Hello,

We are a small start-up working with people who have lost grip strength in the right hand after a stroke or spinal injury. We need a soft assistive glove that closes the hand for them, with its supply worn on a belt. We expect to place about 20 a year, and the first should be with users this season. It is a middle-priced device: cost matters, but less than getting it out.

The glove must hold a full 500 g can, 75 mm across, and close on it within 5 s. It must also open the hand flat again. It should run 3.8 hours of ordinary grasping, holding and letting go on one charge. Use is indoors, at 10 to 35 °C.

The first units fit one hand. The wrist is 66 x 50 mm and the fingers lie 22 mm apart. The index measures 44, 26 and 24 mm from joint to joint; the first bones of middle, ring and little finger are 48, 45 and 40 mm. The thumb measures 44, 34 and 27 mm. Finger joints bend 90, 100 and 60 degrees, and the thumb's 50, 70 and 90. Waists run from 800 to 1,000 mm.

Keep the glove under 350 g and the belt pack under 4 kg. Leave the palm bare, and stay within 25 mm above the back of a finger. Nothing on the belt may stand out more than 120 mm, or armchairs become a problem. Wearers also want somewhere for a pill box of 50 x 40 x 18 mm.

If power fails, the hand must let go. The good left hand must be able to choose which digits work, and to release everything. A helper needs a stop that takes a 150 N push. Lines snag on furniture, so a 50 N tug must not part a connection.

We have a general prototype workshop with machining, welding, sheet metal, printing, casting, moulding and sewing, and the usual suppliers of extrusions, textiles, electronics and fluid fittings.

The designer's answer:

**What a can asks of each finger**

The can weighs 4.9 N. With friction of 0.4 on two sides, the grip must be 4.9 / (2 x 0.4) = 6 N. I double it for handling, which makes 3 N for each of four fingers. On a straight index, 94 mm from knuckle to tip, that is 0.28 N m at the knuckle. The palm backs the can, so the thumb need not carry the whole grip.

**Water on the back of the digits**

A tendon on the palm side, 10 mm from a joint, would need about 30 N for that torque and would cross the skin that must stay bare. Rigid links would need hinges lined up with fifteen joints. Soft tubes on the backs of the digits use the wearer's own joints as bearings.

Air or water could fill them. A full fist displaces 84 ml. At 3.45 bar that is about 370 ml of free air, and roughly twice the pumping work of water. Water also holds position when a valve shuts. It costs a 250 ml reservoir and must not freeze, which indoor use allows.

**A straight tube that bends where the joints are**

Each actuator is silicone tube of 28 Shore A with a flat-oval bore of 14 x 9 mm and a 2 mm wall. A 0.5 mm skin makes it 19 x 14 mm. Curved mouldings would need a tool for each length and would rest curled. Straight extruded stock is cut to length and springs the hand open.

Aramid thread of 0.38 mm, wound at a pitch of 2 mm, stops the tube swelling. In the fist the free lengths stretch about 2.5 times and the turns open to about 5 mm, so the pitch starts close. Silicone-coated glass cloth, 8 mm wide, lies on the tube's underside at each joint and turns lengthening into bending. Between the patches the tube lengthens, because it lies outside the joints. Near the thumb's root the thread runs one way only, so that length twists the thumb towards the fingers.

The water acts on 203 mm² inside the winding: 0.345 x 203 = 70 N, at 6.6 mm from the patch, or 0.46 N m.

**Returning the thrust without dragging the skin**

Something must pull the fingertip pocket back against the 70 N. Skin friction would chafe. Two 0.8 mm aramid cords run along each digit instead, 7 mm under the tube, from the pocket to the root sleeve. In the grasp the stretched rubber takes about 43 N and the cords 27 N. The cords add 27 x 7.4 = 0.20 N m and bending the rubber costs 0.11, which leaves 0.55 N m at the index knuckle. With the tip 78 mm away, that is 7 N.

| Digit | Least closing torque over the range, estimated, N m |
|---|---|
| Index | 0.29, 0.30, 0.32 |
| Middle | 0.35, 0.32, 0.34 |
| Ring | 0.30, 0.31, 0.34 |
| Little | 0.16, 0.28, 0.30 |
| Thumb | 0.29, 0.45, 0.50 |

The least values fall in the full fist; a can is held with straighter fingers. The little finger's knuckle is the lowest. In a pinch the thumb's base sets the limit: 0.29 N m over about 92 mm gives 3 N. Heavy things must be wrapped, not pinched.

The cords are cut to the fist, so on a stiff, straight finger the pocket can ride 26 mm forward, of the 39 mm that the finger lies in it. Whether it then chafes or slips off must be tried before release.

**Getting the thumb's root into its own plane**

The finger tubes start flat on the back of the hand. The thumb bends in another plane, so its root is rolled 37 degrees. Sewn cloth alone would let it roll flat. A printed PA12 wedge fills the gap, stitched through to a patch of hook tape across the wrist.

**Cloth that holds and still comes off**

A faced foam-rubber cuff and back panel spread the load. A second layer carries the finger roots, elastic strips run on from their sleeves, and webbing loops hold the tubes to the strips. Knitted pockets, silicone-faced outside, take the fingertips. A hook-and-loop strap in each pocket's mouth closes to the digit's girth. Pockets are 21.6 mm wide at a 22 mm pitch, so neighbours nearly touch.

**Four pouches round the waist**

One bag with the contents two deep would hang about 3 kg in one place and stand further out than a single layer. Four pouches of 118 x 165 x 72 mm spread them round a 50 mm belt: valves, pump with reservoir, battery, and control board. Water-carrying parts stay out of the battery and board pouches. Two small pockets sit beside the buckle.

Each pouch has a 1.9 mm aluminium carrier, hooked onto a foam frame. It lifts out once its cable ties are cut and its lines are taken off; in the valve pouch the manifold and the switches must come out first.

**Valves that let go**

Each digit has a fill valve, shut at rest, a drain valve, open at rest, and a pressure sensor. Plumbed in line, these would have 25 hose ends. One milled 6061 manifold, 60 x 112 x 26 mm, needs seven elbows.

The pump gives 1 l/min at 2 bar, and its bypass opens at 3.8 bar. Five digits filling together take 3.3 ml/s each, about 0.7 m/s in a 2.5 mm bore. That loses roughly 4 kPa over 1.2 m of hose.

Five toggles on top of the left pouch select digits, and a sixth cuts all power. The red stop sits on the right pouch, on the same chassis as the board, which keeps its leads short. The left hand must cross the body to reach it; the sixth toggle is the wearer's own release.

**Lines that snag**

The five hoses run as one bundle. A short cord ties it to the cuff, so a pull misses the barbs. Behind each grommet a cable tie holds the lines to a folded lug. At 50 N the lug sees 50 x 37.6 / 38 = 49 N/mm² at its foot, against a yield of about 190. Its fold takes the same load as a twist: 3 x 50 x 37.6 / (11 x 1.9²) = 142 N/mm², over the 110 or so at which it yields in shear.

**Making twenty**

Nothing here justifies hard tooling. Cloth, patches and tip caps are laser-cut, carriers are laser-cut and folded, and fingertip pockets are knitted and heat-set. The one moulded piece is the root cap: silicone pressed round a vented screw, so the rubber seals the thread without a clamp. Pump, valves, sensors, switches, battery and fittings are bought.

**Assembly and service**

1. On a straight mandrel, bond the tip cap, patches and tip tab to the tube. Wind it, and roll on the skin.
2. Draw the mandrel, bond in the root cap and test with water.
3. Sew the glove, feed in the actuators, fit the barbs, and tack the tip tabs and the aramid cords.
4. Build the pump, battery and board carriers on the bench and hook them into the pouches. The valve carrier goes in with only its clinch nuts; the switches follow, then the manifold with its valves.
5. Connect hoses and leads, tie them down, fill and bleed.

To change an actuator, take off its barb and unpick one tip tab. There is no coupling between glove and pack, so separating them means opening the valve pouch.

**Check against the brief**

- 500 g can: met by calculation as a wrap grip; to be tested.
- Close in 5 s: about 64 ml to full force, with the wall's bulging, at 16.7 ml/s is 3.8 s. Met on paper; to be tested.
- Open flat: missed for some hands. The drained index has only 0.09, 0.05 and 0.04 N m near straight, so a hand with strong muscle tone stops short. The tubes must be cut shorter, so that they pull harder when empty; by how much has to be worked out, as it costs closing torque in the fist, where the little finger has least, and presses the pocket harder on a fingertip that may feel little, for as long as the hand rests.
- Joint ranges: the cords are cut for them; to be tested.
- 10 to 35 °C: the water can't freeze; the warmth of pump and battery in closed pouches is to be tested.
- 3.8 hours: met for ordinary use. The battery holds 74 Wh. Closing takes 19 W, which alone gives 3.9 hours before regulator losses; holding takes about 5 W for the valves. Closing half the time averages 12 W, or 6 hours.
- Mass: pack 3.3 kg, as estimated. Met; to be weighed. The glove is estimated at 285 g, but a fist draws in 84 g of water: 369 g, missed when full. It must be lightened, unless the limit is meant without water, which the buyer has yet to say.
- Height on a finger: at rest 16 mm over the end joint and about 21 mm at the knuckle. Under pressure the oval tends towards round, which can add 3.5 mm, and the wall bulges a little more. That brings the knuckle to the 25 mm limit, so the 5.5 mm of layers under the finger's root must be thinned; to be tested.
- Stand-off: 78 mm at the pouches, 103 mm at the stop. Met there, but missed by the spare hose between arm and belt: it hangs in loose turns about 140 mm across, which nothing holds to the belt. An elastic strap on the belt must let the hose out as the arm reaches and draw it back flat against the body, in open bends: closed turns would pull tight and kink, and a kinked hose keeps its digit from letting go.
- Waist: the belt is drawn at 1,010 mm with a 120 mm tail, and shortens through the buckle. Met at 1,000 mm, missed at 800: that takes in 210 mm, but only 155 mm lies between buckle and hip pouch, whose loops are sewn to the belt. They must be left to slide; pouches, pockets and buckle then need 4 x 118 + 2 x 62 + 78 = 674 mm.
- Bare palm: met, though the pockets cover the fingertips.
- Pill box: met; each pocket is 47 x 54.5 x 20 mm inside.
- Release on power loss: met, unless a drain valve sticks. A hand valve within the left hand's reach must therefore let all five digits drain past those valves, without joining their lines, or they could no longer be chosen singly; its room and mass have to be worked out.
- Digit choice and release by the left hand: met, with the same exception.
- 150 N on the stop: 150 x 28 / 50.5 = 83 N/mm² at the chassis's fold, against a yield of about 190. Met there; the bought switch itself is to be tested.
- 50 N tug: still open. The lug's upright holds, but its fold yields and must be thicker or braced to the plate; the grip of tie and cord is to be tested.
- Hand sizes: wrist, finger pitch and bones are drawn as given. Met.
- Price, and a first glove this season: not costed or scheduled; quotes and lead times have to be got.

**What comes next**

The model that follows has no shorter tubes, hose strap, hand valve, sliding pouches, stiffer lugs or thinner root layers yet, and its glove has not been lightened. Before any glove goes out, the tubes must be tried against the wearer's measured muscle tone and the fingertips' skin checked after hours at rest, the strap tried at full reach and back with every digit draining, and the hand valve with a drain valve blocked.

design.py (build123d, millimetres) builds the pieces and their assembly, and ends with product, the parts list, where each made piece names the folder of its shop programs. Part 1 of 3:

FILE: design.py
"""Hydraulic soft robotic glove for a right hand, with its belt pack."""
import math
from functools import cache

from build123d import *


LOW, HIGH = (Align.CENTER, Align.CENTER, Align.MIN), (Align.CENTER, Align.CENTER, Align.MAX)

# Actuator: one seamless silicone tube for each digit, extruded straight and never set, so that its spring opens the hand.
# It is drawn as the water bends and stretches it in the grasp; Digit.rest is its straight length. Heights count from its underside.
BORE_W, BORE_H, BORE_R, WALL, SKIN = 14, 9, 4, 2, 0.5
OUTSIDE = WALL + SKIN  # how far the skin's surface lies from the bore
WIDTH, HEIGHT, CROWN_R = BORE_W + 2 * OUTSIDE, BORE_H + 2 * OUTSIDE, BORE_R + OUTSIDE
AXIS_Z = HEIGHT / 2
ROOT_CAP, TIP_CAP, COVER, BOND = 13, 6, 1, 0.05  # the two plugs are the only bonded joints in the pressure wall
PATCH_W, PATCH_T, PATCH_PAST = 8, 0.25, 2  # glass cloth under each bend; all the rest of the tube can lengthen
TIP_TAB_LEG = 8  # a loop of the same cloth lies so far under thread and skin, above and below the tip
SKIN_LAPS, THUMB_SKIN_LAPS = (16, 16), (36, 24)  # the skin's middle length is bonded so far over the other two
THREAD, THREAD_END, RIB = 0.38, 1, 0.12  # aramid; its outer layer shows through the skin as ribs
THREAD_PITCH = 2  # on the straight, empty tube: so close that the wall can't balloon between the turns where the water draws them apart
PORT_D, PORT_PITCH, PORT_LENGTH = 4.83, 0.794, 19.05  # No. 10-32 x 3/4 vented socket screw
PORT_HEAD, PORT_HEAD_H, PORT_KEY, PORT_VENT = 7.9, 4.8, 3.97, 1.6
PORT_HOLE, WASHER_T = 4.9, 3
CLAMP_BORE, CLAMP_D, CLAMP_T = 5.3, 10, 1  # ISO 7089 M5 washer between the webbing and the barb
BARB_AF, BARB_HEX, BARB_THREAD = 7.9, 8, 6.8
TUBE, TUBE_BORE, NIPPLE = 4, 2.5, 8
CLIP_W, CLIP_T, CLIP_EAR, CLIP_AT = 3.4, 0.4, 2.4, 0.3  # one-ear hose clip behind each barb

# Textiles. Every loaded seam is a lap; the foam rubber's panels are glued edge to edge and flat-locked, as in a wet suit.
KNIT, CLOTH, TAPE, LAYER = 0.5, 1, 1.5, 3  # stretch knit, lined cloth, hook tape, faced foam rubber
UNDER = 2 * KNIT  # two layers of knit lie under an actuator
PILE = 0.2  # the hooks between two laps
LOOP_W, FOLD_R, LAP, TAB_GAP = 7, 1.5, 10, 0.5  # a loop's two tabs fold under the actuator and are stitched on the strip
FURROW, FURROW_D = 0.3, 2  # a row of stitches draws the cloth in so deep, and so round
POCKET_ROOM, POCKET_GAP = 6, 4  # the dome that the actuator's end bears in; bare length after the last loop
STAY, STAY_DROP, STRIP_FOLD = 0.8, 7, 1  # the strip's edges hang down beside the digit, and each carries a cord this far under the actuator
SKIRT_TOP, SKIRT_FOOT = UNDER + STRIP_FOLD, STAY_DROP - STAY / 2
TAUT = 2  # the empty actuator is drawn out so far over the straight digit when the glove is put on
GRIP_W, GRIP, GRIP_BACK = 10, 0.4, 1  # the strap behind each end joint is drawn to the digit's own girth, and flattens the flesh so much
GRIP_FLANK, GRIP_LAP = 60, 120  # it falls from its seam at this angle, and its ends lap so far round the palm side
GRIP_DROP, THUMB_GRIP_DROP = 0.8, 1.3  # the bone lies so much deeper there than at the joint
SLEEVE_BACK, SLEEVE_SEAM, SLEEVE_ON = 2, 25, 9  # a sleeve's root part runs from behind the root to here; the rest so far past the knuckle's bend
SLEEVE_SLANT, BAND_W = 20, 9  # its mouth is cut at a slant, and hemmed with a band
STIRRUP_W, STIRRUP_LEG = 15, 10  # the sleeve's end takes the actuator's push
ROOT_TAB_W, ROOT_TAB_FOOT = 12, 18  # the tab behind it takes the pull
BARB_SEAT = WASHER_T + 2 * KNIT + CLAMP_T  # both are clamped on the port screw
CUFF_W, CUFF_GAP, CUFF_STRAP_W, BINDING = 28, 2, 25, 5
PANEL_EDGE, PANEL_TOP = 22, 72  # the back panel ends at this height on the hand's sides, and this far above the cuff's middle
PAD_W, PAD_FROM, PAD_TO, PAD_R = 78, 31, 71, 8  # second layer
SIDE_FROM, SIDE_TOP = -14, 22  # the first layer's wing under the thumb
TAIL_TURN = 60  # each strap's hook end runs so far round a corner
ANCHOR_EDGE = 23  # the thumb's anchor ends at this height on the hand's sides
WEDGE_HIGH, WEDGE_LOW = -9, 7  # the wedge's two edges, from the middle of the thumb's root
STITCH_D, STITCH_PITCH, STITCH_ROWS = 1.5, 5, 7  # two rows of holes for the needle
ARM_STRAP_W = 20
GLASS_CLOTH = "silicone-coated woven glass cloth, 30 N a mm, warp along the piece"
WEBBING = "woven polyester tape, no stretch"
ELASTIC = "elastic tape, stretch along its length only"
HOOK_AND_LOOP = "low-profile back-to-back hook-and-loop tape"
TAG_L, TAG_W, TAG_AT, TAG_Z, TAG_TILT = 26, 11, 48, 1, -30  # TAG_AT: along the cuff strap from its back

# The wearer. Hand coordinates: x to the back of the hand, y to the little finger, z to the knuckles, from the cuff's middle.
HAND = Pos(-3, -1.5, 279) * Rot(0, 0, -9) * Rot(-4, -13, 0)
ARM_STRAP = Pos(0, 0, 218) * Rot(3, -7, 0)
WRIST = (50, 66, 22)  # thickness, width, corner radius under the cuff
FOREARM = (51, 63, 24)  # the same under the strap
BACK = WRIST[0] / 2
ARM_ROWS = [(0, 76, 84, 36), (30, 78, 86, 37), (60, 79, 87, 37), (90, 78, 86, 37), (120, 75, 84, 35), (150, 69, 80, 32), (180, 61, 73, 28)]  # z, thickness, width, radius
WAIST_ROW = (245, 46, 58, 21)  # the narrowest place, below the cuff
PALM_ROWS = [(CUFF_W / 2, -25, -33, 33, 22, 22), (30, -29, -37, 37, 17, 24), (44, -29, -40, 41, 14, 24), (58, -22, -42, 43, 13, 22), (72, -13, -43, 43, 13, 17), (82, -1, -43, 36, 13, 11)]  # z, palm x, y0, y1, radius at the back, at the palm
THENAR, THENAR_R = (-13, -14, 36), 17  # the ball of the thumb
JOINT_PLAY, NECK = 0.1, 1
SINK = 1  # the forearm strap presses so far into the flesh
REMOTE = Pos(-81, -40.3, 377.2) * Rot(0, 0, -7) * Rot(44, 21, 0)
REMOTE_SIZE = (22, 25, 150)

# Digits. A bend is (radius under the flat face, angle as posed, depth of the wearer's joint, radius of the knuckle).
FINGER_PITCH, ROOT_Z = 22, 55
FINGERS = {"Index": (85, 44, 37), "Middle": (88, 48, 38), "Ring": (86, 45, 33), "Little": (81, 40, 32)}  # knuckle's z, first phalanx, bend there
MIDDLE_PHALANX, END_PHALANX, FINGER_END = 26, 24, 18
MCP_R, MCP_DEPTH, MCP_BALL = 20, 17, 10.8
PIP, DIP = (20, 50, 11, 9.8), (26, 22, 10, 8.8)
FINGER_RANGE = (90, 100, 60)
THUMB_ROOT, THUMB_HEADING = (36.9, 4, 16), -9  # on the back of the cuff; its slope toward the knuckles
THUMB_ROLL = 37  # a wedge rolls the root into the thumb's plane of bending
THUMB_LEAD, THUMB_STRAIGHT, THUMB_END = 30, 52.5, 17
TWIST_R, TWIST_TURN = 22, 65  # the bend-twist zone winds round the wrist
METACARPAL, THUMB_PHALANX, THUMB_TIP = 44, 34, 27
CMC_DEPTH, CMC_RISE, CMC_BALL = 22, 1, 11
CMC_TILT = 60  # of its axis from the hand's length, so that the thumb swings toward the fingers
THUMB_MCP, THUMB_IP = (26, 20, 13, 11.5), (26, 42, 11.2, 10)
THUMB_RANGE, CMC_POSED = (50, 70, 90), 38
THUMB_LOOPS, THUMB_MOUTH, THUMB_POCKET = (81.5, 103.5, 127.5), 69, 149
THUMB_POCKET_SLANT = 17  # its mouth reaches further back under the thumb than over the actuator
GUSSET_FOLD, GUSSET = 66, ((-6, 0), (18, 0), (8, 22), (-6, 15))
DIGITS = [*FINGERS, "Thumb"]

PRESSURE, BYPASS = 0.345, 0.38  # N/mm2: at work, and where the pump's bypass opens
PISTON = (BORE_W + 2 * WALL) * (BORE_H + 2 * WALL) - (4 - math.pi) * (BORE_R + WALL) ** 2  # the wall keeps its volume, so the water works on all 203 mm2 inside the winding
PATCH_Z = SKIN - PATCH_T / 2
SPRING = 22  # N: shear modulus times section, for a tube of 28 Shore A in a skin of 10 Shore A
STIFFNESS = 3600  # N mm2: the same rubber, bent about its patch
PUMP_FLOW = 1  # l/min at 2 bar, the mean pressure on the way to a fist

# Belt pack. Pouch coordinates: x along the belt, y up
PACK_Y, BELT_Z, POUCH_Z = 200, 130, 83.5
WAIST, BELT_W, BELT_T = (220, 320, 40), 50, 2
BELT_LAP, BELT_TAIL = 75, 120  # one end is box-stitched on itself, the other runs through the ladder lock: waists of 720 to 1100
BELT_EYE, BELT_RETURN, BELT_EASE = 4.7, 30, 10  # round the socket's bar, down at this angle, and onto the lap with this radius
HANGER_W, HANGER_R, HANGERS = 25, 2, (-30, 30)  # pouches and pockets slide along the belt on loops, which squeeze it where it lies double
STAND_OFF = 2 * HANGER_R + CLOTH  # of their backs from the belt's inside
POUCH_W, POUCH_H, POUCH_D, POUCH_R, NYLON, ZIP_W = 118, 165, 72, 15, 1.5, 6
POUCH_APART, SEAM = 126, 0.5
SEAM_TAPE, SEAM_LAP, ZIP_LAP = 0.5, 10, 8  # each seam is strapped with tape that is stitched to both sides
PURSE, PURSE_R, PURSE_X, PURSE_HEM, PURSE_FLAP = (50, 56, 20), 8, 92, 6, 22  # the two small pockets beside the buckle
PURSE_SLIDE = (-22, 18)  # from the buckle to the bend at the hip
FOAM, FOAM_RIM, PLATE, PLATE_PLAY = 3, 12, 1.9, 2.5
DECK = NYLON + FOAM + PLATE
GROMMET_HOLE, GROMMET_BORE, GROMMET_OD, GROMMET_RIM, GROMMET_AT = 20, 15, 25, 2, (-56, 44)  # the loom's plug passes end-on
GROMMETS = [(k, side) for k in range(4) for side in (-1, 1)][:-1]  # pouch and side
LUG_W, LUG_HEAD, WING_TOP, WING_R = 11, 6, 68, 6  # behind each grommet a lug is folded up from the carrier's wing
TIE_W, TIE_T, TIE_HEAD, TIE_BORE = 4.8, 1.3, (8, 5.6, 7.9), 10.6  # a cable tie draws all that passes the grommet tight on the lug
BATTERY, BATTERY_R, STRAP_W, BATTERY_STRAPS = (47, 139, 37), 3, 20, (-30, 40)  # 4S 5 Ah lithium polymer in a hard case
FUSE, FUSE_AT = (10, 22, 30), (34, 27, 40)  # in the battery's red lead; it takes an ISO 8820-3 mini blade fuse upright under its cap
XT30, XT30_AT = (10.2, 20, 5.2), (37, -8, 40)  # the battery's plug in its socket
PADDED = (*BATTERY[:2], BATTERY[2] + FOAM)
TANK, TANK_R, TANK_AT, TANK_CAP, TANK_STRAPS = (56, 98, 50), 6, (15, 9), (30, 14), (-15, 35)  # 250 ml
TANK_PORTS, PORT_RISE = (-12, 12), 16  # outlet and return, under the tank
PUMP_HEAD, PUMP_MOTOR, PUMP_AT, PUMP_SCREWS, PUMP_PORTS = (32, 36, 34), (28, 48), (-33, -2), (-11, 11), (-8, 8)
MANIFOLD, MANIFOLD_R, MANIFOLD_AT = (60, 112, 26), 3, (10, 5)
ROW_PITCH, VALVE_X, SIDE_PORT, SIDE_PORT_D = 21, 20, 6, 2
ROWS = [(k - 2) * ROW_PITCH for k in range(len(DIGITS))]
LINE_Z, LINE_PAST, GALLERY_Z = 16, 2, 8  # each digit's cross line; the supply and return galleries
M6_DRILL, M6_DEPTH, M5_DRILL, M5_DEPTH = 5, 7.5, 4.2, 7
CLINCH_D, CLINCH_H, CLINCH_HOLE, CLINCH_SHANK = 7.9, 2, 5.4, 0.9  # M4 self-clinching nut
MANIFOLD_SCREWS = [(x, y * ROW_PITCH) for x in (-9, 9) for y in (-1.5, 1.5)]
VALVE, SENSOR, STUD, PLUG_H = (19, 30), (14, 26), 5, 4
ELBOW_HEX, ELBOW_BODY, ELBOW_AXIS, ELBOW_REACH, ELBOW_THREAD = 10, 10.5, 12, 18.5, 5
OUTLET_AIM, INLET_AIMS = 45, (55, 14)
BRACKET_W, SWITCH_FLANGE, CHASSIS_FRONT = 84, 44, 45
BOARD, BOARD_R, BOARD_Y, STANDOFF = (84, 90, 1.6), 3, 15, 10
BOARD_HOLES = [(x, y) for x in (-36, 36) for y in (-39, 39)]
SOCKETS = {"J1": (1, -39), "J2": (24, 39), "J3": (25, -39), "J4": (13, -39), "J5": (-19.5, -27)}  # battery, main switch, stop, pump, loom
TOGGLE_HOLE, TOGGLE_Z, TOGGLE_PITCH = 6.2, 42, 14
TOGGLES = [(k - len(DIGITS) / 2) * TOGGLE_PITCH for k in range(len(DIGITS) + 1)]  # one for each digit, then the main switch
TOGGLE_PIVOT, TOGGLE_THROW, TERMINALS, TERMINAL_END = 6.9, 25, (-4.7, 0), -13.9
STOP_HOLE, STOP_Y, STOP_HEAD = 16.2, -52, 30
STOP_KEY, STOP_KEY_TO, STOP_KEY_PLAY = 1.7, 9.5, 0.15  # the key under its collar, which stands in a notch of the hole
LID_HOLE = STOP_HEAD + 2  # the lid lifts off over the head
M3_CLEAR, M4_CLEAR, SLOT_R = 3.4, 4.5, 0.4
BUNDLE, LOOM, SPLICE_D, SPLICE_L = 11.2, 7, 11, 18
SLACK_AT, SLACK_R, SLACK_TOP, SLACK_DROP = (140, -20), 70, 44, 6  # the tubes are 1.2 m long; what the arm doesn't take up lies in a turn and a half


# A path is a list of steps (length, turn): along x, turning toward -z, or toward +z if the turn is negative.
def straight(length):
    return (length, 0)


def bend(radius, turn):
    return (radius * math.radians(abs(turn)), turn)


def radius_of(length, turn):
    return length / math.radians(turn)


def advance(length, turn):
    if not turn:
        return Pos(length, 0, 0)
    r = radius_of(length, turn)
    return Pos(0, 0, -r) * Rot(0, turn, 0) * Pos(0, 0, r)


def marks(path):
    return [sum(step[0] for step in path[:k]) for k in range(len(path) + 1)]


def span(path, start, end):
    """The steps between two lengths; a path runs straight on past its ends."""
    at = marks(path)
    cuts = [straight(min(end, 0) - start)]
    for (length, turn), a, b in zip(path, at, at[1:]):
        part = min(end, b) - max(start, a)
        cuts.append((part, turn * part / length))
    cuts.append(straight(end - max(start, at[-1])))
    steps = []
    for step in (c for c in cuts if c[0] > 1e-6):
        steps.append(straight(steps.pop()[0] + step[0]) if steps and not step[1] and not steps[-1][1] else step)
    return steps


def station(path, length):
    place = Pos(min(length, 0), 0, 0)
    for step in span(path, 0, length):
        place = place * advance(*step)
    return place


def spot(place, x=0, y=0, z=0):
    return (place * Pos(x, y, z)).position


def swept(section, path, start=0, end=None, origin=None):
    """The section carried along the path, in the coordinates of the station at origin (the end, if left out)."""
    end = marks(path)[-1] if end is None else end
    place = station(path, end if origin is None else origin).inverse() * station(path, start)
    with BuildPart() as part:
        for length, turn in span(path, start, end):
            face = place * Plane.YZ.location * section
            if turn:
                axis = (place * Pos(0, 0, -radius_of(length, turn))).y_axis
                revolve(face, axis if turn > 0 else -axis, abs(turn))
            else:
                extrude(face, length, dir=place.x_axis.direction)
            place = place * advance(length, turn)
    return part.part


def ring(size, grow=0, gap=0, lap=0, t=0):
    """Once round a rounded rectangle, from the middle of its top side; with a lap, the end lies on the start."""
    high, wide, r = size
    across, down, corner = wide - 2 * r, high - 2 * r, bend(r + grow, 90)
    return [straight(across / 2 + (lap - gap) / 2), corner, straight(down), corner, straight(across), corner, straight(down + t), corner, straight(across / 2 + (lap - gap) / 2)]


def strap_ring(size, grow=0):
    """A strap whose hook end lies on its start along the whole top side, and on round the next corner."""
    _, wide, r = size
    return [*ring(size, grow, lap=wide - 2 * r, t=TAPE + PILE), bend(r + grow + TAPE + PILE, TAIL_TURN)]


def hoop(width, height, crown, fold):
    """Once round an actuator or a finger: a tab, a side, the crown, a side and a tab."""
    tab, side = straight((width - TAB_GAP) / 2 - fold), straight(height - crown - fold)
    return [tab, bend(fold, 90), side, bend(crown, 90), straight(width - 2 * crown), bend(crown, 90), side, bend(fold, 90), tab]


def mapped(length, source, target):
    """Where a length that lies between two marks of one row lies between the same two of another."""
    k = sum(mark < length for mark in source[1:-1])
    return target[k] + (length - source[k]) * (target[k + 1] - target[k]) / (source[k + 1] - source[k])


def middle(path):
    return marks(path)[-1] / 2


def between(first, bone, second):
    """The straight between two bends whose joints lie one bone apart."""
    (a, b), (c, d) = (((r - depth) * math.sin(math.radians(turn / 2)), (r - depth) * math.cos(math.radians(turn / 2)) - r) for r, turn, depth, _ in (first, second))
    return straight(math.sqrt(bone**2 - (b - d) ** 2) - a - c)


class Digit:
    """One actuator's path on the hand, the wearer's joints under it, and where along it each piece lies."""

    def __init__(self, name):
        self.name, self.thumb = name, name == "Thumb"
        if self.thumb:
            slope = math.radians(THUMB_HEADING)
            self.place = HAND * Plane(THUMB_ROOT, (0, -math.cos(slope), math.sin(slope)), (1, 0, 0)).location * Rot(-THUMB_ROLL, 0, 0)
            bends = (None, THUMB_MCP, THUMB_IP)
            self.path = [straight(THUMB_LEAD), bend(TWIST_R, TWIST_TURN), straight(THUMB_STRAIGHT), bend(*THUMB_MCP[:2]), between(THUMB_MCP, THUMB_PHALANX, THUMB_IP), bend(*THUMB_IP[:2]), straight(THUMB_END)]
            self.bones, self.balls = (METACARPAL, THUMB_PHALANX, THUMB_TIP), (CMC_BALL, THUMB_MCP[3], THUMB_IP[3])
            self.axes, self.ranges = ("CMC", "MCP", "IP"), THUMB_RANGE
        else:
            knuckle, first, turn = FINGERS[name]
            self.place = HAND * Plane((BACK + LAYER + TAPE + UNDER, (DIGITS.index(name) - 1.5) * FINGER_PITCH, ROOT_Z), (0, 0, 1), (1, 0, 0)).location
            bends = ((MCP_R, turn, MCP_DEPTH, MCP_BALL), PIP, DIP)
            root = knuckle - ROOT_Z - (MCP_R - MCP_DEPTH) * math.sin(math.radians(turn / 2))
            self.path = [straight(root), bend(MCP_R, turn), between(bends[0], first, PIP), bend(*PIP[:2]), between(PIP, MIDDLE_PHALANX, DIP), bend(*DIP[:2]), straight(FINGER_END)]
            self.bones, self.balls = (first, MIDDLE_PHALANX, END_PHALANX), (MCP_BALL, PIP[3], DIP[3])
            self.axes, self.ranges = ("MCP", "PIP", "DIP"), FINGER_RANGE
        at = self.marks = marks(self.path)
        self.end = at[-1]
        self.depths = [b[2] if b else CMC_DEPTH for b in bends]
        self.joints = [(self.at((at[2 * k + 1] + at[2 * k + 2]) / 2) * Pos(0, 0, -depth)).position for k, depth in enumerate(self.depths)]
        self.hinges = [self.at(self.end).y_axis.direction] * 3
        if self.thumb:
            base = self.at(at[3])
            head = (base.inverse() * Pos(self.joints[1])).position
            back = math.sqrt(METACARPAL**2 - CMC_RISE**2 - (CMC_DEPTH + head.Z) ** 2)
            self.joints[0] = (base * Pos(head.X - back, -CMC_RISE, -CMC_DEPTH)).position
            self.hinges[0] = -(HAND * Rot(CMC_TILT, 0, 0)).z_axis.direction
            self.loops, self.seam, self.mouth, self.pocket = THUMB_LOOPS, THUMB_LEAD, THUMB_MOUTH, THUMB_POCKET
        else:
            self.loops = (at[3] - LOOP_W / 2 - 1, at[4] + LOOP_W / 2 + 1)
            self.seam, self.mouth, self.pocket = SLEEVE_SEAM, at[2] + SLEEVE_ON, self.loops[1] + LOOP_W / 2 + POCKET_GAP
        self.patches = [(start - PATCH_PAST, end + PATCH_PAST) for start, end in ((self.seam, at[2]), at[3:5], at[5:7])]
        self.strip = (self.mouth - SLEEVE_ON, at[5] - GRIP_BACK)
        self.grip, self.grip_r = self.strip[1] - GRIP_W / 2, self.balls[2] - GRIP
        self.grip_z = self.depths[2] + (THUMB_GRIP_DROP if self.thumb else GRIP_DROP)
        self.pocket_w, self.pocket_low = 2 * (self.balls[2] + CLOTH), self.grip_z + self.grip_r + 2 * KNIT + PILE / 2
        (before, after), laps = at[3:5], THUMB_SKIN_LAPS if self.thumb else SKIN_LAPS
        self.skins = [(0, before), (before - laps[0], after + laps[1]), (after, self.end)]
        self.laps = [(self.skins[1][0], before), (after, self.skins[1][1])]
        self.zones = [(0, self.loops[0]), (self.loops[0], self.loops[-1]), (self.loops[-1], self.end)]
        ways = [self.joints[1] - self.joints[0], self.joints[2] - self.joints[1], self.at(self.end).x_axis.direction]
        self.links = [Plane(joint, way, way.cross(self.hinges[2])).location for joint, way in zip(self.joints, ways)]
        self.posed = [round(a.get_angle(b)) for a, b in zip([self.place.x_axis.direction, *ways], ways)]
        if self.thumb:
            self.posed[0] = CMC_POSED
        self.shares = [hinge.dot(self.hinges[2]) for hinge in self.hinges]  # of the actuator's bending that falls on each hinge
        self.room = POCKET_ROOM - spot(self.at(self.end).inverse() * self.links[2], self.bones[2]).X  # ahead of the fingertip, as drawn
        self.rest = self.end - self.growth(self.posed, PATCH_Z) - self.room - TAUT
        self.free = self.rest - ROOT_CAP - TIP_TAB_LEG - sum(b - a for a, b in self.patches)  # what can lengthen
        edges = self.edges = [0, ROOT_CAP, *[edge for patch in self.patches for edge in patch], self.end - TIP_TAB_LEG, self.end]  # firm and free lengths in turn
        stretch = 1 + (self.end - self.rest) / self.free
        self.rest_edges = marks([straight((b - a) / (stretch if k % 2 else 1)) for k, (a, b) in enumerate(zip(edges, edges[1:]))])  # the same on the straight, empty tube

    def at(self, length):
        return self.place * station(self.path, length)

    def growth(self, turns, height):
        """How much longer than on the straight digit a line is at this height over the actuator's underside."""
        return sum(share * (depth + height) * math.radians(turn) for share, depth, turn in zip(self.shares, self.depths, turns))

    def ride(self, turns):
        """How far the pocket rides forward before the stays are taut. They are cut to the fist, where they are the stop.
        On a stiff, straight finger it is 26, of the 39 that the finger lies in the pocket."""
        return self.growth(self.ranges, -STAY_DROP) - self.growth(turns, -STAY_DROP)

    def tension(self, turns, ride=0):
        """N in the stretched rubber, whose girth the winding holds."""
        stretch = 1 + (TAUT + self.growth(turns, PATCH_Z) + ride) / self.free
        return SPRING * (stretch - stretch**-3)

    def spring(self, k, turns):
        """N mm in the bent rubber over a joint."""
        (start, end), turn = self.patches[k], max(self.path[2 * k + 1][1] + turns[k] - self.posed[k], 0)
        return STIFFNESS * math.radians(turn) / (end - start)

    def closing(self, k, turns, pressure):
        """N m on a joint. The patch takes back as much of the water's thrust as the rubber pulls, and the stays the rest: none of it is left for the skin."""
        thrust = pressure * PISTON
        stays = thrust - self.tension(turns, self.ride(turns))
        return self.shares[k] * (thrust * (AXIS_Z - PATCH_Z) + stays * (PATCH_Z + STAY_DROP) - self.spring(k, turns)) / 1000

    def opening(self, k, turns):
        """N m on a joint when drained: the tube springs straight, and pulls between its root tab and the pocket on the fingertip."""
        return self.shares[k] * (self.tension(turns) * (self.depths[k] + PATCH_Z) + self.spring(k, turns)) / 1000


DIGIT = {name: Digit(name) for name in DIGITS}
STROKE = PISTON * sum(d.growth(d.ranges, AXIS_Z) for d in DIGIT.values())  # 84 ml make a fist
CLOSING = STROKE / (PUMP_FLOW * 1e6 / 60)  # 5 s; the grasp takes under half of that


# Sections
def arch(width, low, high, crown, foot, grow=0):
    """A rectangle with one radius above and another below, grown all round."""
    with BuildSketch() as section:
        with Locations((0, (low + high) / 2)):
            Rectangle(width + 2 * grow, high - low + 2 * grow)
        fillet(section.vertices().group_by(Axis.Y)[-1], crown + grow)
        fillet(section.vertices().group_by(Axis.Y)[0], foot + grow)
    return section.sketch


def bore(grow):
    return arch(BORE_W, OUTSIDE, OUTSIDE + BORE_H, BORE_R, BORE_R, grow)


def slab(width, low, high):
    with BuildSketch() as section:
        with Locations((0, (low + high) / 2)):
            Rectangle(width, high - low)
    return section.sketch


def disc(diameter, height=0):
    with BuildSketch() as section:
        with Locations((0, height)):
            Circle(diameter / 2)
    return section.sketch


def cut_out(size):
    """A round hole by its diameter, or a slot by its length and width."""
    with BuildSketch() as section:
        if isinstance(size, tuple):
            RectangleRounded(*size, SLOT_R)
        else:
            Circle(size / 2)
    return section.sketch


def outline(x0, x1, y0, y1, back, palm, grow=0):
    """A slice of the hand or the arm."""
    with BuildSketch() as section:
        with Locations(((x0 + x1) / 2, (y0 + y1) / 2)):
            Rectangle(x1 - x0 + 2 * grow, y1 - y0 + 2 * grow)
        fillet(section.vertices().group_by(Axis.X)[-1], back + grow)
        fillet(section.vertices().group_by(Axis.X)[0], palm + grow)
    return section.sketch


def oval(thick, wide, r):
    return outline(-thick / 2, thick / 2, -wide / 2, wide / 2, r, r)


# Actuators
def tube(digit, inner, outer, start, end, origin):
    with BuildSketch() as wall:
        add(bore(outer))
        add(bore(inner), mode=Mode.SUBTRACT)
    return swept(wall.sketch, digit.path, start, end, origin)


def make_bladder(name):
    """One piece from cap to cap."""
    return tube(DIGIT[name], 0, WALL, 0, DIGIT[name].end, 0)


@cache
def make_patch(name, k):
    """Glass cloth on the underside: where it lies the chamber bends, elsewhere it lengthens."""
    digit = DIGIT[name]
    return swept(slab(PATCH_W, SKIN - PATCH_T, SKIN), digit.path, *digit.patches[k])


@cache
def make_skin(name, k):
    """A thin straight sleeve, rolled onto the wound tube over wet silicone adhesive. It holds no water."""
    digit = DIGIT[name]
    start, end = digit.skins[k]
    with BuildPart() as skin:
        add(tube(digit, WALL, OUTSIDE, start, end, start))
        add(swept(slab(PATCH_W, SKIN - PATCH_T, 2 * SKIN), digit.path, *digit.patches[k], start), mode=Mode.SUBTRACT)  # it stretches over the patch
        if k == 2:
            add(station(digit.path, start).inverse() * station(digit.path, end) * TIP_TAB * make_tip_tab(), mode=Mode.SUBTRACT)
        for a, b in digit.laps[max(k - 1, 0) : k + 1]:  # in a lap, each is drawn half as thick
            half = WALL + SKIN / 2
            add(tube(digit, *((0, half) if k == 1 else (half, 2 * OUTSIDE)), a, b, start), mode=Mode.SUBTRACT)
    return skin.part


def thread_turn(offset):
    """Points once round the bladder, right-handed from the crown, each with its share of the way."""
    r, wide, high = BORE_R + offset, BORE_W / 2 - BORE_R, BORE_H / 2 - BORE_R
    side = [(wide + r * math.sin(math.radians(a)), AXIS_Z + math.copysign(high, 90 - a) + r * math.cos(math.radians(a))) for a in (5, 38, 72, 108, 142, 175)]
    points = [(0, AXIS_Z + high + r), *[(-y, z) for y, z in side], (0, AXIS_Z - high - r), *side[::-1]]
    steps = [math.dist(a, b) for a, b in zip(points, points[1:] + points[:1])]
    return [(y, z, sum(steps[:k]) / sum(steps)) for k, (y, z) in enumerate(points)]


@cache
def make_winding(name, k):
    """Out in the right hand and back over it in the left. Up to the thumb's second patch there is no way back: that length twists left, into opposition.
    It is wound at one pitch on the straight tube; as drawn, the turns have opened between the patches and over the crown of each bend."""
    digit = DIGIT[name]
    start, end = digit.zones[k][0] + THREAD_END, digit.zones[k][1] - THREAD_END
    home = station(digit.path, digit.zones[k][0]).inverse()
    back, top = max(start, digit.patches[1][0]) if digit.thumb else start, OUTSIDE + RIB - THREAD / 2
    layers = [(WALL, start, end), (top, end, back)] if back < end else [(top, start, end)]
    layers = [(offset, *[mapped(length, digit.edges, digit.rest_edges) for length in ends]) for offset, *ends in layers]
    layers = [(offset, a, b, math.ceil(abs(b - a) / THREAD_PITCH)) for offset, a, b in layers]
    rails = []
    for out, along in ((THREAD / 2, 0), (-THREAD / 4, THREAD / 2), (-THREAD / 4, -THREAD / 2)):  # one round thread runs the whole digit
        points = [(home * station(digit.path, along + mapped(a + (b - a) * (n + share) / turns, digit.rest_edges, digit.edges)) * Pos(0, y, z)).position for offset, a, b, turns in layers for n in range(turns) for y, z, share in thread_turn(offset + out)]
        rails.append(Edge.make_spline(points, parameters=list(range(len(points)))))
    sides = [Face.make_surface_from_curves(a, b) for a, b in zip(rails, rails[1:] + rails[:1])]
    with BuildPart() as winding:
        add(Solid(Shell(sides + [Face(Wire.make_polygon([rail @ at for rail in rails])) for at in (0, 1)])))
    return winding.part


def make_tip_cap():
    with BuildPart() as cap:
        extrude(bore(-BOND), TIP_CAP)
    return cap.part


def make_tip_cover():
    """It seals the ends of tube, thread and skin, between the tip tab's legs."""
    with BuildPart() as cover:
        extrude(bore(OUTSIDE), COVER)
        extrude(slab(2 * WIDTH, SKIN, HEIGHT - SKIN), COVER, mode=Mode.INTERSECT)
    return cover.part


TIP_TAB = Pos(-TIP_TAB_LEG, 0, HEIGHT - SKIN)
TIP_TAB_PATH = [straight(TIP_TAB_LEG + SKIN - PATCH_T), bend(POCKET_ROOM - SKIN, 90), straight(HEIGHT - SKIN - POCKET_ROOM - FOLD_R), bend(FOLD_R, 90), straight(TIP_TAB_LEG + POCKET_ROOM - PATCH_T - FOLD_R)]


def make_tip_tab():
    """Its legs are bonded on the tube and wound over; its bight is bar-tacked in the pocket's dome, and unpicked to change the actuator."""
    return swept(slab(PATCH_W, 0, PATCH_T), TIP_TAB_PATH, origin=0)


PORT_SEAT = Pos(0, AXIS_Z, ROOT_CAP - PORT_HEAD_H)


def make_root_cap():
    """Moulded onto the primed screw: the rubber fills the thread and grips the head, and no clamp has to make the seal."""
    with BuildPart() as cap:
        extrude(bore(-BOND), ROOT_CAP)
        with Locations((0, AXIS_Z, ROOT_CAP)):
            CounterBoreHole(PORT_D / 2, PORT_HEAD / 2, PORT_HEAD_H)
    return cap.part


def make_port_washer():
    """It spreads the actuator's thrust on the sleeve's end."""
    with BuildPart() as washer:
        extrude(bore(WALL), WASHER_T)
        with Locations((0, AXIS_Z, WASHER_T)):
            Hole(PORT_HOLE / 2)
    return washer.part


def make_clamp_washer():
    with BuildPart() as washer:
        Cylinder(CLAMP_D / 2, CLAMP_T, align=LOW)
        Hole(CLAMP_BORE / 2)
    return washer.part


def make_vented_screw():
    with BuildPart() as screw:
        Cylinder(PORT_HEAD / 2, PORT_HEAD_H, align=LOW)
        Cylinder(PORT_D / 2, PORT_LENGTH, align=HIGH)
        with BuildSketch(Plane.XY.offset(PORT_HEAD_H)):
            RegularPolygon(PORT_KEY / 2, 6, major_radius=False)
        extrude(amount=-PORT_HEAD_H / 2, mode=Mode.SUBTRACT)
        Hole(PORT_VENT / 2)
    return screw.part


def nipple():
    with BuildPart() as barb:
        Cylinder(TUBE_BORE / 2 + 0.1, NIPPLE / 2, align=LOW)
        with Locations((0, 0, NIPPLE / 2)):
            Cone(TUBE_BORE / 2 + 0.5, TUBE_BORE / 2, NIPPLE / 2, align=LOW)
    return barb.part


def make_barb():
    with BuildPart() as barb:
        with BuildSketch():
            RegularPolygon(BARB_AF / 2, 6, major_radius=False)
        extrude(amount=BARB_HEX)
        with Locations((0, 0, BARB_HEX)):
            add(nipple())
        Cylinder(PORT_D / 2, BARB_THREAD, align=LOW, mode=Mode.SUBTRACT)
        Hole(PORT_VENT / 2)
    return barb.part


def make_hose_clip():
    with BuildPart() as clip:
        with BuildSketch():
            Circle(TUBE / 2 + CLIP_T)
            with Locations((0, TUBE / 2 + CLIP_T)):
                RectangleRounded(CLIP_EAR, CLIP_EAR, CLIP_T)
            Circle(TUBE / 2, mode=Mode.SUBTRACT)
        extrude(amount=CLIP_W)
    return clip.part


# Second layer: sleeves, strips, loops and pockets. Sleeves and pockets are seamless tubular knit, heat-set on a form as socks are.
LOOP_PATH = hoop(WIDTH, HEIGHT, CROWN_R, FOLD_R)
OVER_PATH = hoop(WIDTH + 2 * KNIT, HEIGHT + 2 * KNIT, CROWN_R + KNIT, FOLD_R + KNIT)  # one layer further out
BAND_PATH = OVER_PATH[2:-2]
STIRRUP_PATH = [straight(STIRRUP_LEG + WASHER_T - KNIT), bend(KNIT, 90), straight(HEIGHT), bend(KNIT, 90), straight(STIRRUP_LEG + WASHER_T - KNIT)]
STIRRUP_HOLES = [(marks(STIRRUP_PATH)[2] + AXIS_Z - KNIT, 0, PORT_HOLE)]
ROOT_TAB_PATH = [straight(HEIGHT), bend(KNIT, 90), straight(ROOT_TAB_FOOT)]
ROOT_TAB_HOLES = [(HEIGHT - AXIS_Z, 0, PORT_HOLE)]


def crown(digit, along, height):
    """Where the middle of a hoop lies."""
    return digit.at(along) * Plane((0, 0, height), (0, 1, 0), (0, 0, 1)).location


def make_loop():
    return swept(slab(LOOP_W, 0, KNIT), LOOP_PATH, origin=middle(LOOP_PATH))


def make_root_sleeve(name):
    """Its tabs are stitched down under the actuator, and it laps the rest of the sleeve."""
    return swept(slab(SLEEVE_BACK + DIGIT[name].seam, 0, KNIT), OVER_PATH, origin=middle(OVER_PATH))


def make_sleeve_band():
    return swept(slab(BAND_W, 0, KNIT), BAND_PATH, origin=middle(BAND_PATH))


def sleeve_home(name):
    """The coordinates of a sleeve, seen from the actuator's root."""
    digit = DIGIT[name]
    return station(digit.path, digit.mouth) * Pos(0, 0, -KNIT) * Rot(0, -SLEEVE_SLANT, 0)


def sleeve_pad(name, grow=0):
    digit = DIGIT[name]
    return sleeve_home(name).inverse() * swept(arch(WIDTH, 0, HEIGHT, CROWN_R, FOLD_R, grow), digit.path, -WIDTH, digit.mouth + LAP, 0)


def make_sleeve(name):
    """A tube of stretch knit over the knuckle."""
    with BuildPart() as sleeve:
        add(sleeve_pad(name, KNIT))
        add(sleeve_pad(name), mode=Mode.SUBTRACT)
        split(bisect_by=Plane.YZ, keep=Keep.BOTTOM)
        split(bisect_by=Plane.YZ.offset(spot(sleeve_home(name).inverse(), STIRRUP_LEG, 0, -KNIT).X))
    return sleeve.part


def make_sleeve_end():
    """A stirrup whose two legs are box-stitched on the sleeve."""
    return pierced(STIRRUP_W, KNIT, STIRRUP_PATH, STIRRUP_HOLES, 0)


def make_root_tab():
    """Its foot is box-stitched down behind the actuator, under the barb."""
    return pierced(ROOT_TAB_W, KNIT, ROOT_TAB_PATH, ROOT_TAB_HOLES, 0)


def make_strip(name):
    """It runs on under the sleeve and under the divider. It lengthens with the actuator, but is firm across, and so holds the stays at their depth.
    Over the middle joint its folds are slit, and each hanging edge has a dart that is stitched shut."""
    digit = DIGIT[name]
    (before, after), end, inside = digit.marks[3:5], digit.strip[1], digit.pocket_w - 2 * KNIT
    with BuildSketch() as saddle:
        for grow, mode in ((KNIT, Mode.ADD), (0, Mode.SUBTRACT)):
            add(arch(inside, -2 * STAY_DROP, -UNDER, STRIP_FOLD, STRIP_FOLD, grow), mode=mode)
        add(slab(2 * WIDTH, -SKIRT_FOOT, 0), mode=Mode.INTERSECT)
    with BuildPart() as strip:
        add(swept(saddle.sketch, digit.path, *digit.strip))
        for depth, length in ((SKIRT_TOP, after - before), (STAY_DROP, SEAM)):
            with BuildSketch() as edges:
                add(slab(2 * WIDTH, -depth, 0))
                add(slab(inside - 2 * STRIP_FOLD, -depth, 0), mode=Mode.SUBTRACT)
            add(swept(edges.sketch, digit.path, (before + after - length) / 2, (before + after + length) / 2, end), mode=Mode.SUBTRACT)
    return strip.part


@cache
def make_divider(name):
    """Between the actuator's pocket and the fingertip's."""
    digit = DIGIT[name]
    return swept(slab(digit.pocket_w, -KNIT, 0), digit.path, digit.loops[-1] + LOOP_W / 2)


def grip_halves(name):
    """From the seam on the digit's back round to the loop end, and the other way to the hook end."""
    digit, slope, halves = DIGIT[name], math.radians(GRIP_FLANK), []
    for r in (digit.grip_r, digit.grip_r + KNIT + PILE / 2):
        flank = (digit.grip_z - UNDER - KNIT - FOLD_R - (r - FOLD_R) * math.cos(slope)) / math.sin(slope)
        halves.append([straight((r - FOLD_R) * math.sin(slope) - flank * math.cos(slope)), bend(FOLD_R, GRIP_FLANK), straight(flank), bend(r, 180 - GRIP_FLANK + GRIP_LAP / 2)])
    return halves


def grip_path(name):
    """The strap's path, and how far along it the seam lies."""
    inner, outer = grip_halves(name)
    return [*inner[::-1], *outer], marks(inner)[-1]


@cache
def make_grip(name):
    """A hook-and-loop strap, closed to suit each digit with the pocket's mouth turned back. It is stitched on through strip and divider.
    Its soft side slides on the skin: it holds the actuator down, and takes no thrust."""
    path, seam = grip_path(name)
    return swept(slab(GRIP_W, 0, KNIT), path, origin=seam)


def pocket_home(name):
    """The coordinates of a pocket, seen from the actuator's root."""
    digit = DIGIT[name]
    return station(digit.path, digit.pocket) * Pos(0, 0, HEIGHT + CLOTH) * Rot(0, THUMB_POCKET_SLANT * digit.thumb, 0)


def pocket_pad(name, grow=0):
    """Round the actuator, the digit under it and its strap."""
    digit, home = DIGIT[name], pocket_home(name).inverse()
    way = (home * station(digit.path, digit.end)).x_axis
    with BuildPart() as pad:
        add(home * swept(arch(digit.pocket_w, -digit.pocket_low, HEIGHT, CROWN_R, digit.grip_r, grow), digit.path, digit.marks[4], digit.end + POCKET_ROOM + grow, 0))
        fillet(pad.faces().filter_by(way).sort_by(way)[-1].edges(), POCKET_ROOM + grow)
    return pad.part


@cache
def make_pocket(name):
    """Smooth inside, and faced with silicone where it meets the object. The divider's seam draws a furrow along each side."""
    digit = DIGIT[name]
    with BuildPart() as pocket:
        add(pocket_pad(name, CLOTH))
        for side in (-1, 1):
            furrow = Pos(side * (digit.pocket_w / 2 + CLOTH + FURROW_D / 2 - FURROW), 0) * disc(FURROW_D, -KNIT / 2)
            add(pocket_home(name).inverse() * swept(furrow, digit.path, digit.marks[4], digit.end + POCKET_ROOM, 0), mode=Mode.SUBTRACT)
        add(pocket_pad(name), mode=Mode.SUBTRACT)
        split(bisect_by=Plane.YZ)
    return pocket.part


def make_second_layer():
    with BuildPart() as layer:
        with BuildSketch():
            RectangleRounded(PAD_TO - PAD_FROM, PAD_W, PAD_R)
        extrude(amount=TAPE)
    return layer.part


def make_gusset():
    with BuildPart() as gusset:
        with BuildSketch():
            Polygon(*GUSSET, align=None)
        extrude(amount=CLOTH)
    return gusset.part


# First layer: back panel, cuff and straps
CUFF_PATH = ring(WRIST, gap=CUFF_GAP)
CUFF_STRAP_PATH = strap_ring(WRIST, LAYER)
ARM_STRAP_PATH = strap_ring(FOREARM)
TAG_RING = ring(WRIST, LAYER + TAPE)


def round_limb(size, grow, side=1, way=1):
    """Where a ring's top side lies: on the back of the limb (side 1) or toward the palm (-1); way 1 heads for the thumb."""
    return Plane((side * (size[0] / 2 + grow), 0, 0), (0, -way, 0), (side, 0, 0)).location


@cache
def palm_pad(grow):
    with BuildPart() as pad:
        loft([Pos(0, 0, z) * outline(x0, BACK, y0, y1, back, palm, grow) for z, x0, y0, y1, back, palm in PALM_ROWS])
    return pad.part


def make_back_panel():
    with BuildPart() as panel:
        add(palm_pad(LAYER))
        add(palm_pad(0), mode=Mode.SUBTRACT)
        split(bisect_by=Plane.YZ.offset(PANEL_EDGE))
        split(bisect_by=Plane.XY.offset(PANEL_TOP), keep=Keep.BOTTOM)
    return panel.part


def make_side_panel():
    with BuildPart() as panel:
        add(palm_pad(LAYER))
        add(palm_pad(0), mode=Mode.SUBTRACT)
        with Locations((SIDE_FROM, 0, SIDE_TOP)):
            Box(PANEL_EDGE - SIDE_FROM, WRIST[1], SIDE_TOP, align=(Align.MIN, Align.MAX, Align.MAX), mode=Mode.INTERSECT)
    return panel.part


def make_cuff():
    return swept(slab(CUFF_W, 0, LAYER), CUFF_PATH, origin=0)


def make_cuff_strap():
    return swept(slab(CUFF_STRAP_W, 0, TAPE), CUFF_STRAP_PATH, origin=0)


@cache
def anchor_pad(grow):
    """Over the cuff strap, and down onto the back panel."""
    (top, *wrist), (heel, *palm) = PALM_ROWS[:2]
    rows = [(-CUFF_STRAP_W / 2, wrist, TAPE), (CUFF_STRAP_W / 2, wrist, TAPE), (top, wrist, 0), (heel, palm, 0)]
    with BuildPart() as pad:
        loft([Pos(0, 0, z) * outline(x0, BACK, *rest, LAYER + strap + grow) for z, (x0, *rest), strap in rows], ruled=True)
    return pad.part


def make_thumb_anchor():
    """Hook tape across the back of the wrist, under the whole of the thumb's root."""
    with BuildPart() as anchor:
        add(anchor_pad(TAPE))
        add(anchor_pad(0), mode=Mode.SUBTRACT)
        split(bisect_by=Plane.YZ.offset(ANCHOR_EDGE))
    return anchor.part


def make_thumb_wedge():
    """It fills the room between the anchor and the thumb's root. Root sleeve and root tab lie flat on it, and are stitched through it to the anchor."""
    home, heel = DIGIT["Thumb"].place.inverse() * HAND, -BARB_SEAT - ROOT_TAB_FOOT
    with BuildPart() as wedge:
        with BuildSketch(Plane.XY.offset(-UNDER)) as seat:
            Polygon((heel, -ROOT_TAB_W / 2), (-2 * BARB_SEAT, -ROOT_TAB_W / 2), (0, WEDGE_HIGH), (THUMB_LEAD, WEDGE_HIGH), (THUMB_LEAD, WEDGE_LOW), (heel, WEDGE_LOW), align=None)
            fillet(seat.vertices(), FOLD_R)
            with Locations(((heel + THUMB_LEAD) / 2, 0)):
                with GridLocations(STITCH_PITCH, STITCH_ROWS, int((THUMB_LEAD - heel) / STITCH_PITCH), 2):
                    Circle(STITCH_D / 2, mode=Mode.SUBTRACT)
        extrude(amount=BACK, dir=-home.x_axis.direction)
        add(home * anchor_pad(TAPE), mode=Mode.SUBTRACT)
    return wedge.part


def make_arm_strap():
    return swept(slab(ARM_STRAP_W, 0, TAPE), ARM_STRAP_PATH, origin=0)


def make_tag():
    with BuildPart() as tag:
        Box(TAG_L, TAG_W, CLOTH, align=LOW)
    return tag.part


TAG = HAND * Pos(0, 0, TAG_Z) * round_limb(WRIST, LAYER + TAPE) * station(TAG_RING, TAG_AT) * Rot(0, 0, TAG_TILT)


BINDING_PATH = ring(WRIST, BINDING / 2, gap=CUFF_GAP)
BINDING_Z = CUFF_W / 2 + BINDING / 2 - 0.2


def round_wrist(x):
    """The length along the binding from the middle of the wrist's back to where it has come down to x."""
    high, wide, r = WRIST
    drop, reach = abs(x) - high / 2 + r, r + BINDING / 2
    quarter = wide / 2 - r + reach * math.acos(drop / reach)
    return quarter if x > 0 else middle(BINDING_PATH) - quarter


def bead():
    """Round the cuff, its row of stitches shows as a furrow."""
    with BuildSketch() as section:
        Circle(BINDING / 2)
        add(disc(FURROW_D, BINDING / 2 + FURROW_D / 2 - 2 * FURROW), mode=Mode.SUBTRACT)
    return section.sketch


def make_wrist_binding():
    return swept(bead(), BINDING_PATH, origin=0)


def make_palm_binding():
    """It ends at the cuff's opening, like the wrist binding."""
    return swept(bead(), BINDING_PATH, round_wrist(SIDE_FROM - BINDING / 2), middle(BINDING_PATH) - CUFF_GAP / 2, 0)


def make_heel_binding():
    """From the opening's other side round the heel of the hand."""
    return swept(bead(), BINDING_PATH, middle(BINDING_PATH) + CUFF_GAP / 2, marks(BINDING_PATH)[-1] - round_wrist(PANEL_EDGE - BINDING), 0)


def make_panel_binding():
    r = BINDING / 2
    edge, top, sides = PANEL_EDGE - r + 0.6, PANEL_TOP + r - 0.3, []
    for side in (-1, 1):
        points = []
        for z, _, y0, y1, back, _ in PALM_ROWS[side < 0 : -1]:
            corner = (y0 + back) if side < 0 else (y1 - back)
            points.append((edge, corner + side * math.sqrt((back + r) ** 2 - (edge - BACK + back) ** 2), min(z + (not points) * (r if side > 0 else -BINDING), top - 9)))
        points += [(BACK - back + (back + r) * math.sin(math.radians(a)), corner + side * (back + r) * math.cos(math.radians(a)), top - drop) for a, drop in ((34, 2.5), (55, -0.5), (85, 0))]
        sides.append([*points, (BACK + r, corner / 2, top)])
    with BuildPart() as binding:
        with BuildLine() as seam:
            Spline(*sides[0], *sides[1][::-1])
        with BuildSketch(Plane(sides[0][0], z_dir=seam.line % 0)):
            Circle(r)
        sweep()
    return binding.part


# The wearer's hand and what it holds
def capsule(length, first, last):
    lean = math.asin((first - last) / length)
    c, s = math.cos(lean), math.sin(lean)
    with BuildPart() as bone:
        with BuildSketch():
            with BuildLine():
                RadiusArc((-first, 0), (first * s, first * c), first)
                Line((first * s, first * c), (length + last * s, last * c))
                RadiusArc((length + last * s, last * c), (length + last, 0), last)
                Line((length + last, 0), (-first, 0))
            make_face()
        revolve(axis=Axis.X)
    return bone.part


def ball(radius):
    with BuildPart() as knuckle:
        Sphere(radius, rotation=(0, 90, 0))
    return knuckle.part


@cache
def make_phalanx(name, k):
    digit = DIGIT[name]
    tip = digit.balls[2] - 2 * NECK
    with BuildPart() as phalanx:
        if digit.thumb and k == 0:
            home = digit.links[0].inverse() * HAND
            base, head = (home * Pos(THENAR)).position, Vector(METACARPAL, 0, 0)
            add(capsule(METACARPAL, *digit.balls[:2]))
            add(Plane(base, head - base, base.cross(head)).location * capsule((head - base).length - 1, THENAR_R, digit.balls[1] - 1))
            add(home * palm_pad(2 * JOINT_PLAY), mode=Mode.SUBTRACT)
            add(capsule(METACARPAL - 1, CMC_BALL - JOINT_PLAY, digit.balls[1] - 2 * JOINT_PLAY))
        else:
            add(capsule(digit.bones[k] - tip * (k == 2), digit.balls[k] - NECK, digit.balls[k + 1] if k < 2 else tip))
            add(ball(digit.balls[k] + JOINT_PLAY), mode=Mode.SUBTRACT)
    return phalanx.part

def make_hand():
    home, thumb = HAND.inverse(), DIGIT["Thumb"]
    strap = [ARM_STRAP * Pos(0, 0, side * ARM_STRAP_W / 2) * oval(*FOREARM) for side in (-1, 1)]
    above = ARM_STRAP * Pos(0, 0, ARM_STRAP_W / 2) * oval(FOREARM[0] + 2 * SINK, FOREARM[1] + 2 * SINK, FOREARM[2] + SINK)
    elbow = [Pos(0, 0, z) * oval(*size) for z, *size in ARM_ROWS]
    waist = Pos(0, 0, WAIST_ROW[0]) * Rot(0, -9, 0) * oval(*WAIST_ROW[1:])
    with BuildPart() as hand:
        loft([home * s for s in elbow + strap[:1]])
        loft([home * s for s in strap])
        loft([home * above, home * waist, Pos(0, 0, -CUFF_W / 2) * oval(*WRIST)])
        extrude(oval(*WRIST), CUFF_W / 2, both=True)
        add(palm_pad(0))
        for name in FINGERS:
            add(home * DIGIT[name].links[0] * capsule(DIGIT[name].bones[0], MCP_BALL - NECK + JOINT_PLAY, PIP[3] + JOINT_PLAY), mode=Mode.SUBTRACT)
        for name in FINGERS:
            add(home * DIGIT[name].links[0] * ball(MCP_BALL))
        add(home * thumb.links[0] * capsule(METACARPAL, CMC_BALL + JOINT_PLAY, THUMB_MCP[3] + 2 * JOINT_PLAY), mode=Mode.SUBTRACT)
    return hand.part


def make_remote():
    thick, wide, long = REMOTE_SIZE
    with BuildPart() as remote:
        Box(*REMOTE_SIZE)
        fillet(remote.edges(), 4)
        with BuildSketch(Plane.YZ.offset(thick / 2)):
            with Locations((0, long / 8)):
                with GridLocations(wide / 4, long / 16, 3, 10):
                    Circle(2.4)
        extrude(amount=0.6)
    return remote.part


# Belt and buckle
BUCKLE_STRAP = 50  # width of the strap
BUCKLE_W = 57  # width
BUCKLE_H = 10  # thickness
BUCKLE_L = 78  # length, closed
BUCKLE_SOCKET = 51  # length of the socket
BUCKLE_SLOT = 4.6  # length of a strap slot
BUCKLE_BAR = 5  # width of a strap bar
BUCKLE_WALL = 1.8  # wall over the prongs
BUCKLE_RING = 9  # length of the socket's closed mouth


def make_buckle_socket():
    deep = BUCKLE_SOCKET - 1.6 * BUCKLE_BAR - BUCKLE_SLOT  # the pocket for the prongs
    with BuildPart() as socket:
        with BuildSketch():
            with Locations((-BUCKLE_SOCKET / 2, 0)):
                RectangleRounded(BUCKLE_SOCKET, BUCKLE_W, 0.1 * BUCKLE_W)
            for side in (-1, 1):  # bays where fingers reach the prongs
                with Locations((-BUCKLE_RING - 0.45 * (deep - BUCKLE_RING), side * BUCKLE_W * 0.62)):
                    Ellipse(0.42 * (deep - BUCKLE_RING), 0.27 * BUCKLE_W, mode=Mode.SUBTRACT)
        extrude(amount=BUCKLE_H)
        with BuildSketch(Plane.XZ):  # side view: thinner towards the strap
            Polygon((0, 0), (0, BUCKLE_H), (-deep * 0.7, BUCKLE_H), (-BUCKLE_SOCKET, 0.72 * BUCKLE_H), (-BUCKLE_SOCKET, 0.28 * BUCKLE_H), (-deep * 0.7, 0), align=None)
        extrude(amount=BUCKLE_W, both=True, mode=Mode.INTERSECT)
        fillet(socket.faces().sort_by(Axis.Z)[-1].edges() + socket.faces().sort_by(Axis.Z)[0].edges(), 0.06 * BUCKLE_H)
        with Locations((-deep / 2, 0, BUCKLE_H / 2)):
            Box(deep, 0.84 * BUCKLE_W, BUCKLE_H - 2 * BUCKLE_WALL, mode=Mode.SUBTRACT)
        with Locations((-BUCKLE_RING - 0.43 * (deep - BUCKLE_RING), 0, BUCKLE_H / 2)):  # the windows at the sides
            Box(0.86 * (deep - BUCKLE_RING), BUCKLE_W + 1, BUCKLE_H - 2 * BUCKLE_WALL, mode=Mode.SUBTRACT)
        with Locations((-BUCKLE_SOCKET + BUCKLE_BAR + BUCKLE_SLOT / 2, 0)):
            Box(BUCKLE_SLOT, BUCKLE_STRAP + 1, 3 * BUCKLE_H, mode=Mode.SUBTRACT)
    return socket.part


def make_buckle_plug():
    tip, base = BUCKLE_SOCKET - 1.6 * BUCKLE_BAR - BUCKLE_SLOT - 1, BUCKLE_L - BUCKLE_SOCKET
    arm, thick = 0.42 * BUCKLE_W - 0.2, 0.09 * BUCKLE_W
    with BuildPart() as plug:
        with BuildSketch(Plane.XY.offset(BUCKLE_WALL + 0.2)):
            for side in (-1, 1):  # prongs, each with a shoulder behind the socket's mouth
                with BuildLine():
                    Polyline((1, side * (arm - thick)), (1, side * arm), (-BUCKLE_RING - 0.2, side * arm), (-BUCKLE_RING - 0.2, side * BUCKLE_W / 2))
                    Spline((-BUCKLE_RING - 0.2, side * BUCKLE_W / 2), (-0.5 * (BUCKLE_RING + tip), side * 0.47 * BUCKLE_W), (-tip, side * 0.24 * BUCKLE_W))
                    Polyline((-tip, side * 0.24 * BUCKLE_W), (-tip, side * 0.17 * BUCKLE_W), (-0.5 * (BUCKLE_RING + tip), side * (arm - thick)), (1, side * (arm - thick)))
                make_face()
            with Locations((1 - tip * 0.42, 0)):
                Rectangle(tip * 0.84, 0.12 * BUCKLE_W)  # the guide between them
        extrude(amount=BUCKLE_H - 2 * BUCKLE_WALL - 0.4)
        with BuildSketch(Plane.XZ):  # side view of the half that stays outside
            Polygon((0.1, 0), (0.1, BUCKLE_H), (0.2 * base, BUCKLE_H), (base, 0.7 * BUCKLE_H), (base, 0.3 * BUCKLE_H), (0.2 * base, 0), align=None)
        extrude(amount=BUCKLE_W / 2, both=True)
        fillet(plug.edges().group_by(Axis.X)[-1].filter_by(Axis.Z), 0.1 * BUCKLE_W)
        with Locations(*[(base - BUCKLE_BAR - BUCKLE_SLOT / 2 - k * (BUCKLE_BAR + BUCKLE_SLOT), 0) for k in (0, 1)]):
            Box(BUCKLE_SLOT, BUCKLE_STRAP + 1, 3 * BUCKLE_H, mode=Mode.SUBTRACT)
    return plug.part


CLASP_X, CLASP_OUT = BUCKLE_SOCKET - BUCKLE_L / 2, BELT_T + BELT_EYE  # the buckle's origin, and its middle plane outside the belt
EYE_X = BUCKLE_L / 2 - BUCKLE_BAR / 4  # from the belt's middle: the eye round the socket's bar
LOCK_X = BUCKLE_L / 2 - 1.5 * BUCKLE_BAR - BUCKLE_SLOT  # and the ladder lock's inner bar
LOCK_R, LOCK_TOP = BUCKLE_BAR / 2 + 0.1 + BELT_T, CLASP_OUT + 3.5


def laid_back(x, length):
    """A belt's end that lies on the belt's outside, from x along the front and on round the hip."""
    run, r = WAIST[1] / 2 - WAIST[2] - x, WAIST[2] + 2 * BELT_T + PILE / 2
    return [straight(run), bend(r, -math.degrees((length - run) / r))]


def sewn_end():
    slope, r = math.radians(BELT_RETURN), CLASP_OUT + BELT_EASE
    down = (2 * BELT_EYE - PILE / 2 - r * (1 - math.cos(slope))) / math.sin(slope)
    return [bend(CLASP_OUT, -180 - BELT_RETURN), straight(down), bend(BELT_EASE, BELT_RETURN), *laid_back(EYE_X + r * math.sin(slope) + down * math.cos(slope), BELT_LAP)]


def free_end():
    """Up through the inner slot, over the bar, down through the outer slot, and back under the end bar, which pinches it."""
    return [bend(2 * BELT_T, -90), straight(LOCK_TOP - 2 * BELT_T), bend(LOCK_R, -180), straight(LOCK_TOP - 3 * BELT_T - PILE / 2), bend(BELT_T, 90), *laid_back(LOCK_X + LOCK_R + BELT_T, BELT_TAIL)]


BELT_PATH = [*sewn_end()[::-1], *span(ring(WAIST), EYE_X, marks(ring(WAIST))[-1] - (LOCK_X - LOCK_R + 2 * BELT_T)), *free_end()]
BELT_MIDDLE = marks(sewn_end())[-1] + middle(ring(WAIST)) - EYE_X
HANGER_PATH = [straight(BELT_W / 2), bend(HANGER_R, 180), straight(BELT_W), bend(HANGER_R, 180), straight(BELT_W / 2)]
FLAP_PATH = [straight(PURSE[1] + PURSE_HEM), bend(NYLON, 90), straight(PURSE[2] - NYLON), bend(NYLON, 90), straight(PURSE_FLAP)]


def make_belt():
    return swept(slab(BELT_W, 0, BELT_T), BELT_PATH, origin=BELT_MIDDLE)


def make_hanger():
    """A loop of webbing. Its ends meet on the back of a pouch or pocket, and each is box-stitched there."""
    return swept(slab(HANGER_W, 0, CLOTH), HANGER_PATH, origin=0)


def purse_pad(grow=0):
    wide, high, deep = PURSE
    with BuildPart() as pad:
        with BuildSketch():
            with Locations((0, high / 2)):
                RectangleRounded(wide + 2 * (grow - NYLON), 2 * (high + grow - NYLON), PURSE_R + grow)
        extrude(amount=deep + grow)
        fillet(pad.edges().group_by(Axis.Z)[-1], PURSE_R - 2 + grow)
    return pad.part


def make_purse():
    """Open at the top, with a hem on three sides that is stitched on its back."""
    wide, high, _ = PURSE
    with BuildPart() as purse:
        add(purse_pad(NYLON))
        Box(wide + 2 * PURSE_HEM, high + 2 * PURSE_HEM, NYLON, align=LOW)
        add(purse_pad(), mode=Mode.SUBTRACT)
        split(bisect_by=Plane.XZ.offset(-high / 2))
    return purse.part


def make_purse_flap():
    """The pocket's back, which runs on over its mouth."""
    return swept(slab(PURSE[0] + 2 * PURSE_HEM, 0, NYLON), FLAP_PATH, origin=0)


# Pouches: a back, a wall, a zip and a lid; inside, a carrier plate hooks onto a loop-faced foam frame, which also damps the pump
INSIDE = (POUCH_H - 2 * NYLON, POUCH_W - 2 * NYLON, POUCH_R - NYLON)
WALL_PATH = ring(INSIDE, gap=SEAM)
WALL_W = POUCH_D - ZIP_W
WALL_Z = WALL_W / 2
GROMMET_ALONG = marks(WALL_PATH)[2] + GROMMET_AT[0] + POUCH_H / 2 - POUCH_R
GROMMET_HOLES = [(along, GROMMET_AT[1] - WALL_Z, GROMMET_HOLE) for along in (GROMMET_ALONG, marks(WALL_PATH)[-1] - GROMMET_ALONG)]
VALVE_WALL_HOLES = [*GROMMET_HOLES, *[(middle(WALL_PATH) - x, TOGGLE_Z - WALL_Z, TOGGLE_HOLE) for x in TOGGLES]]
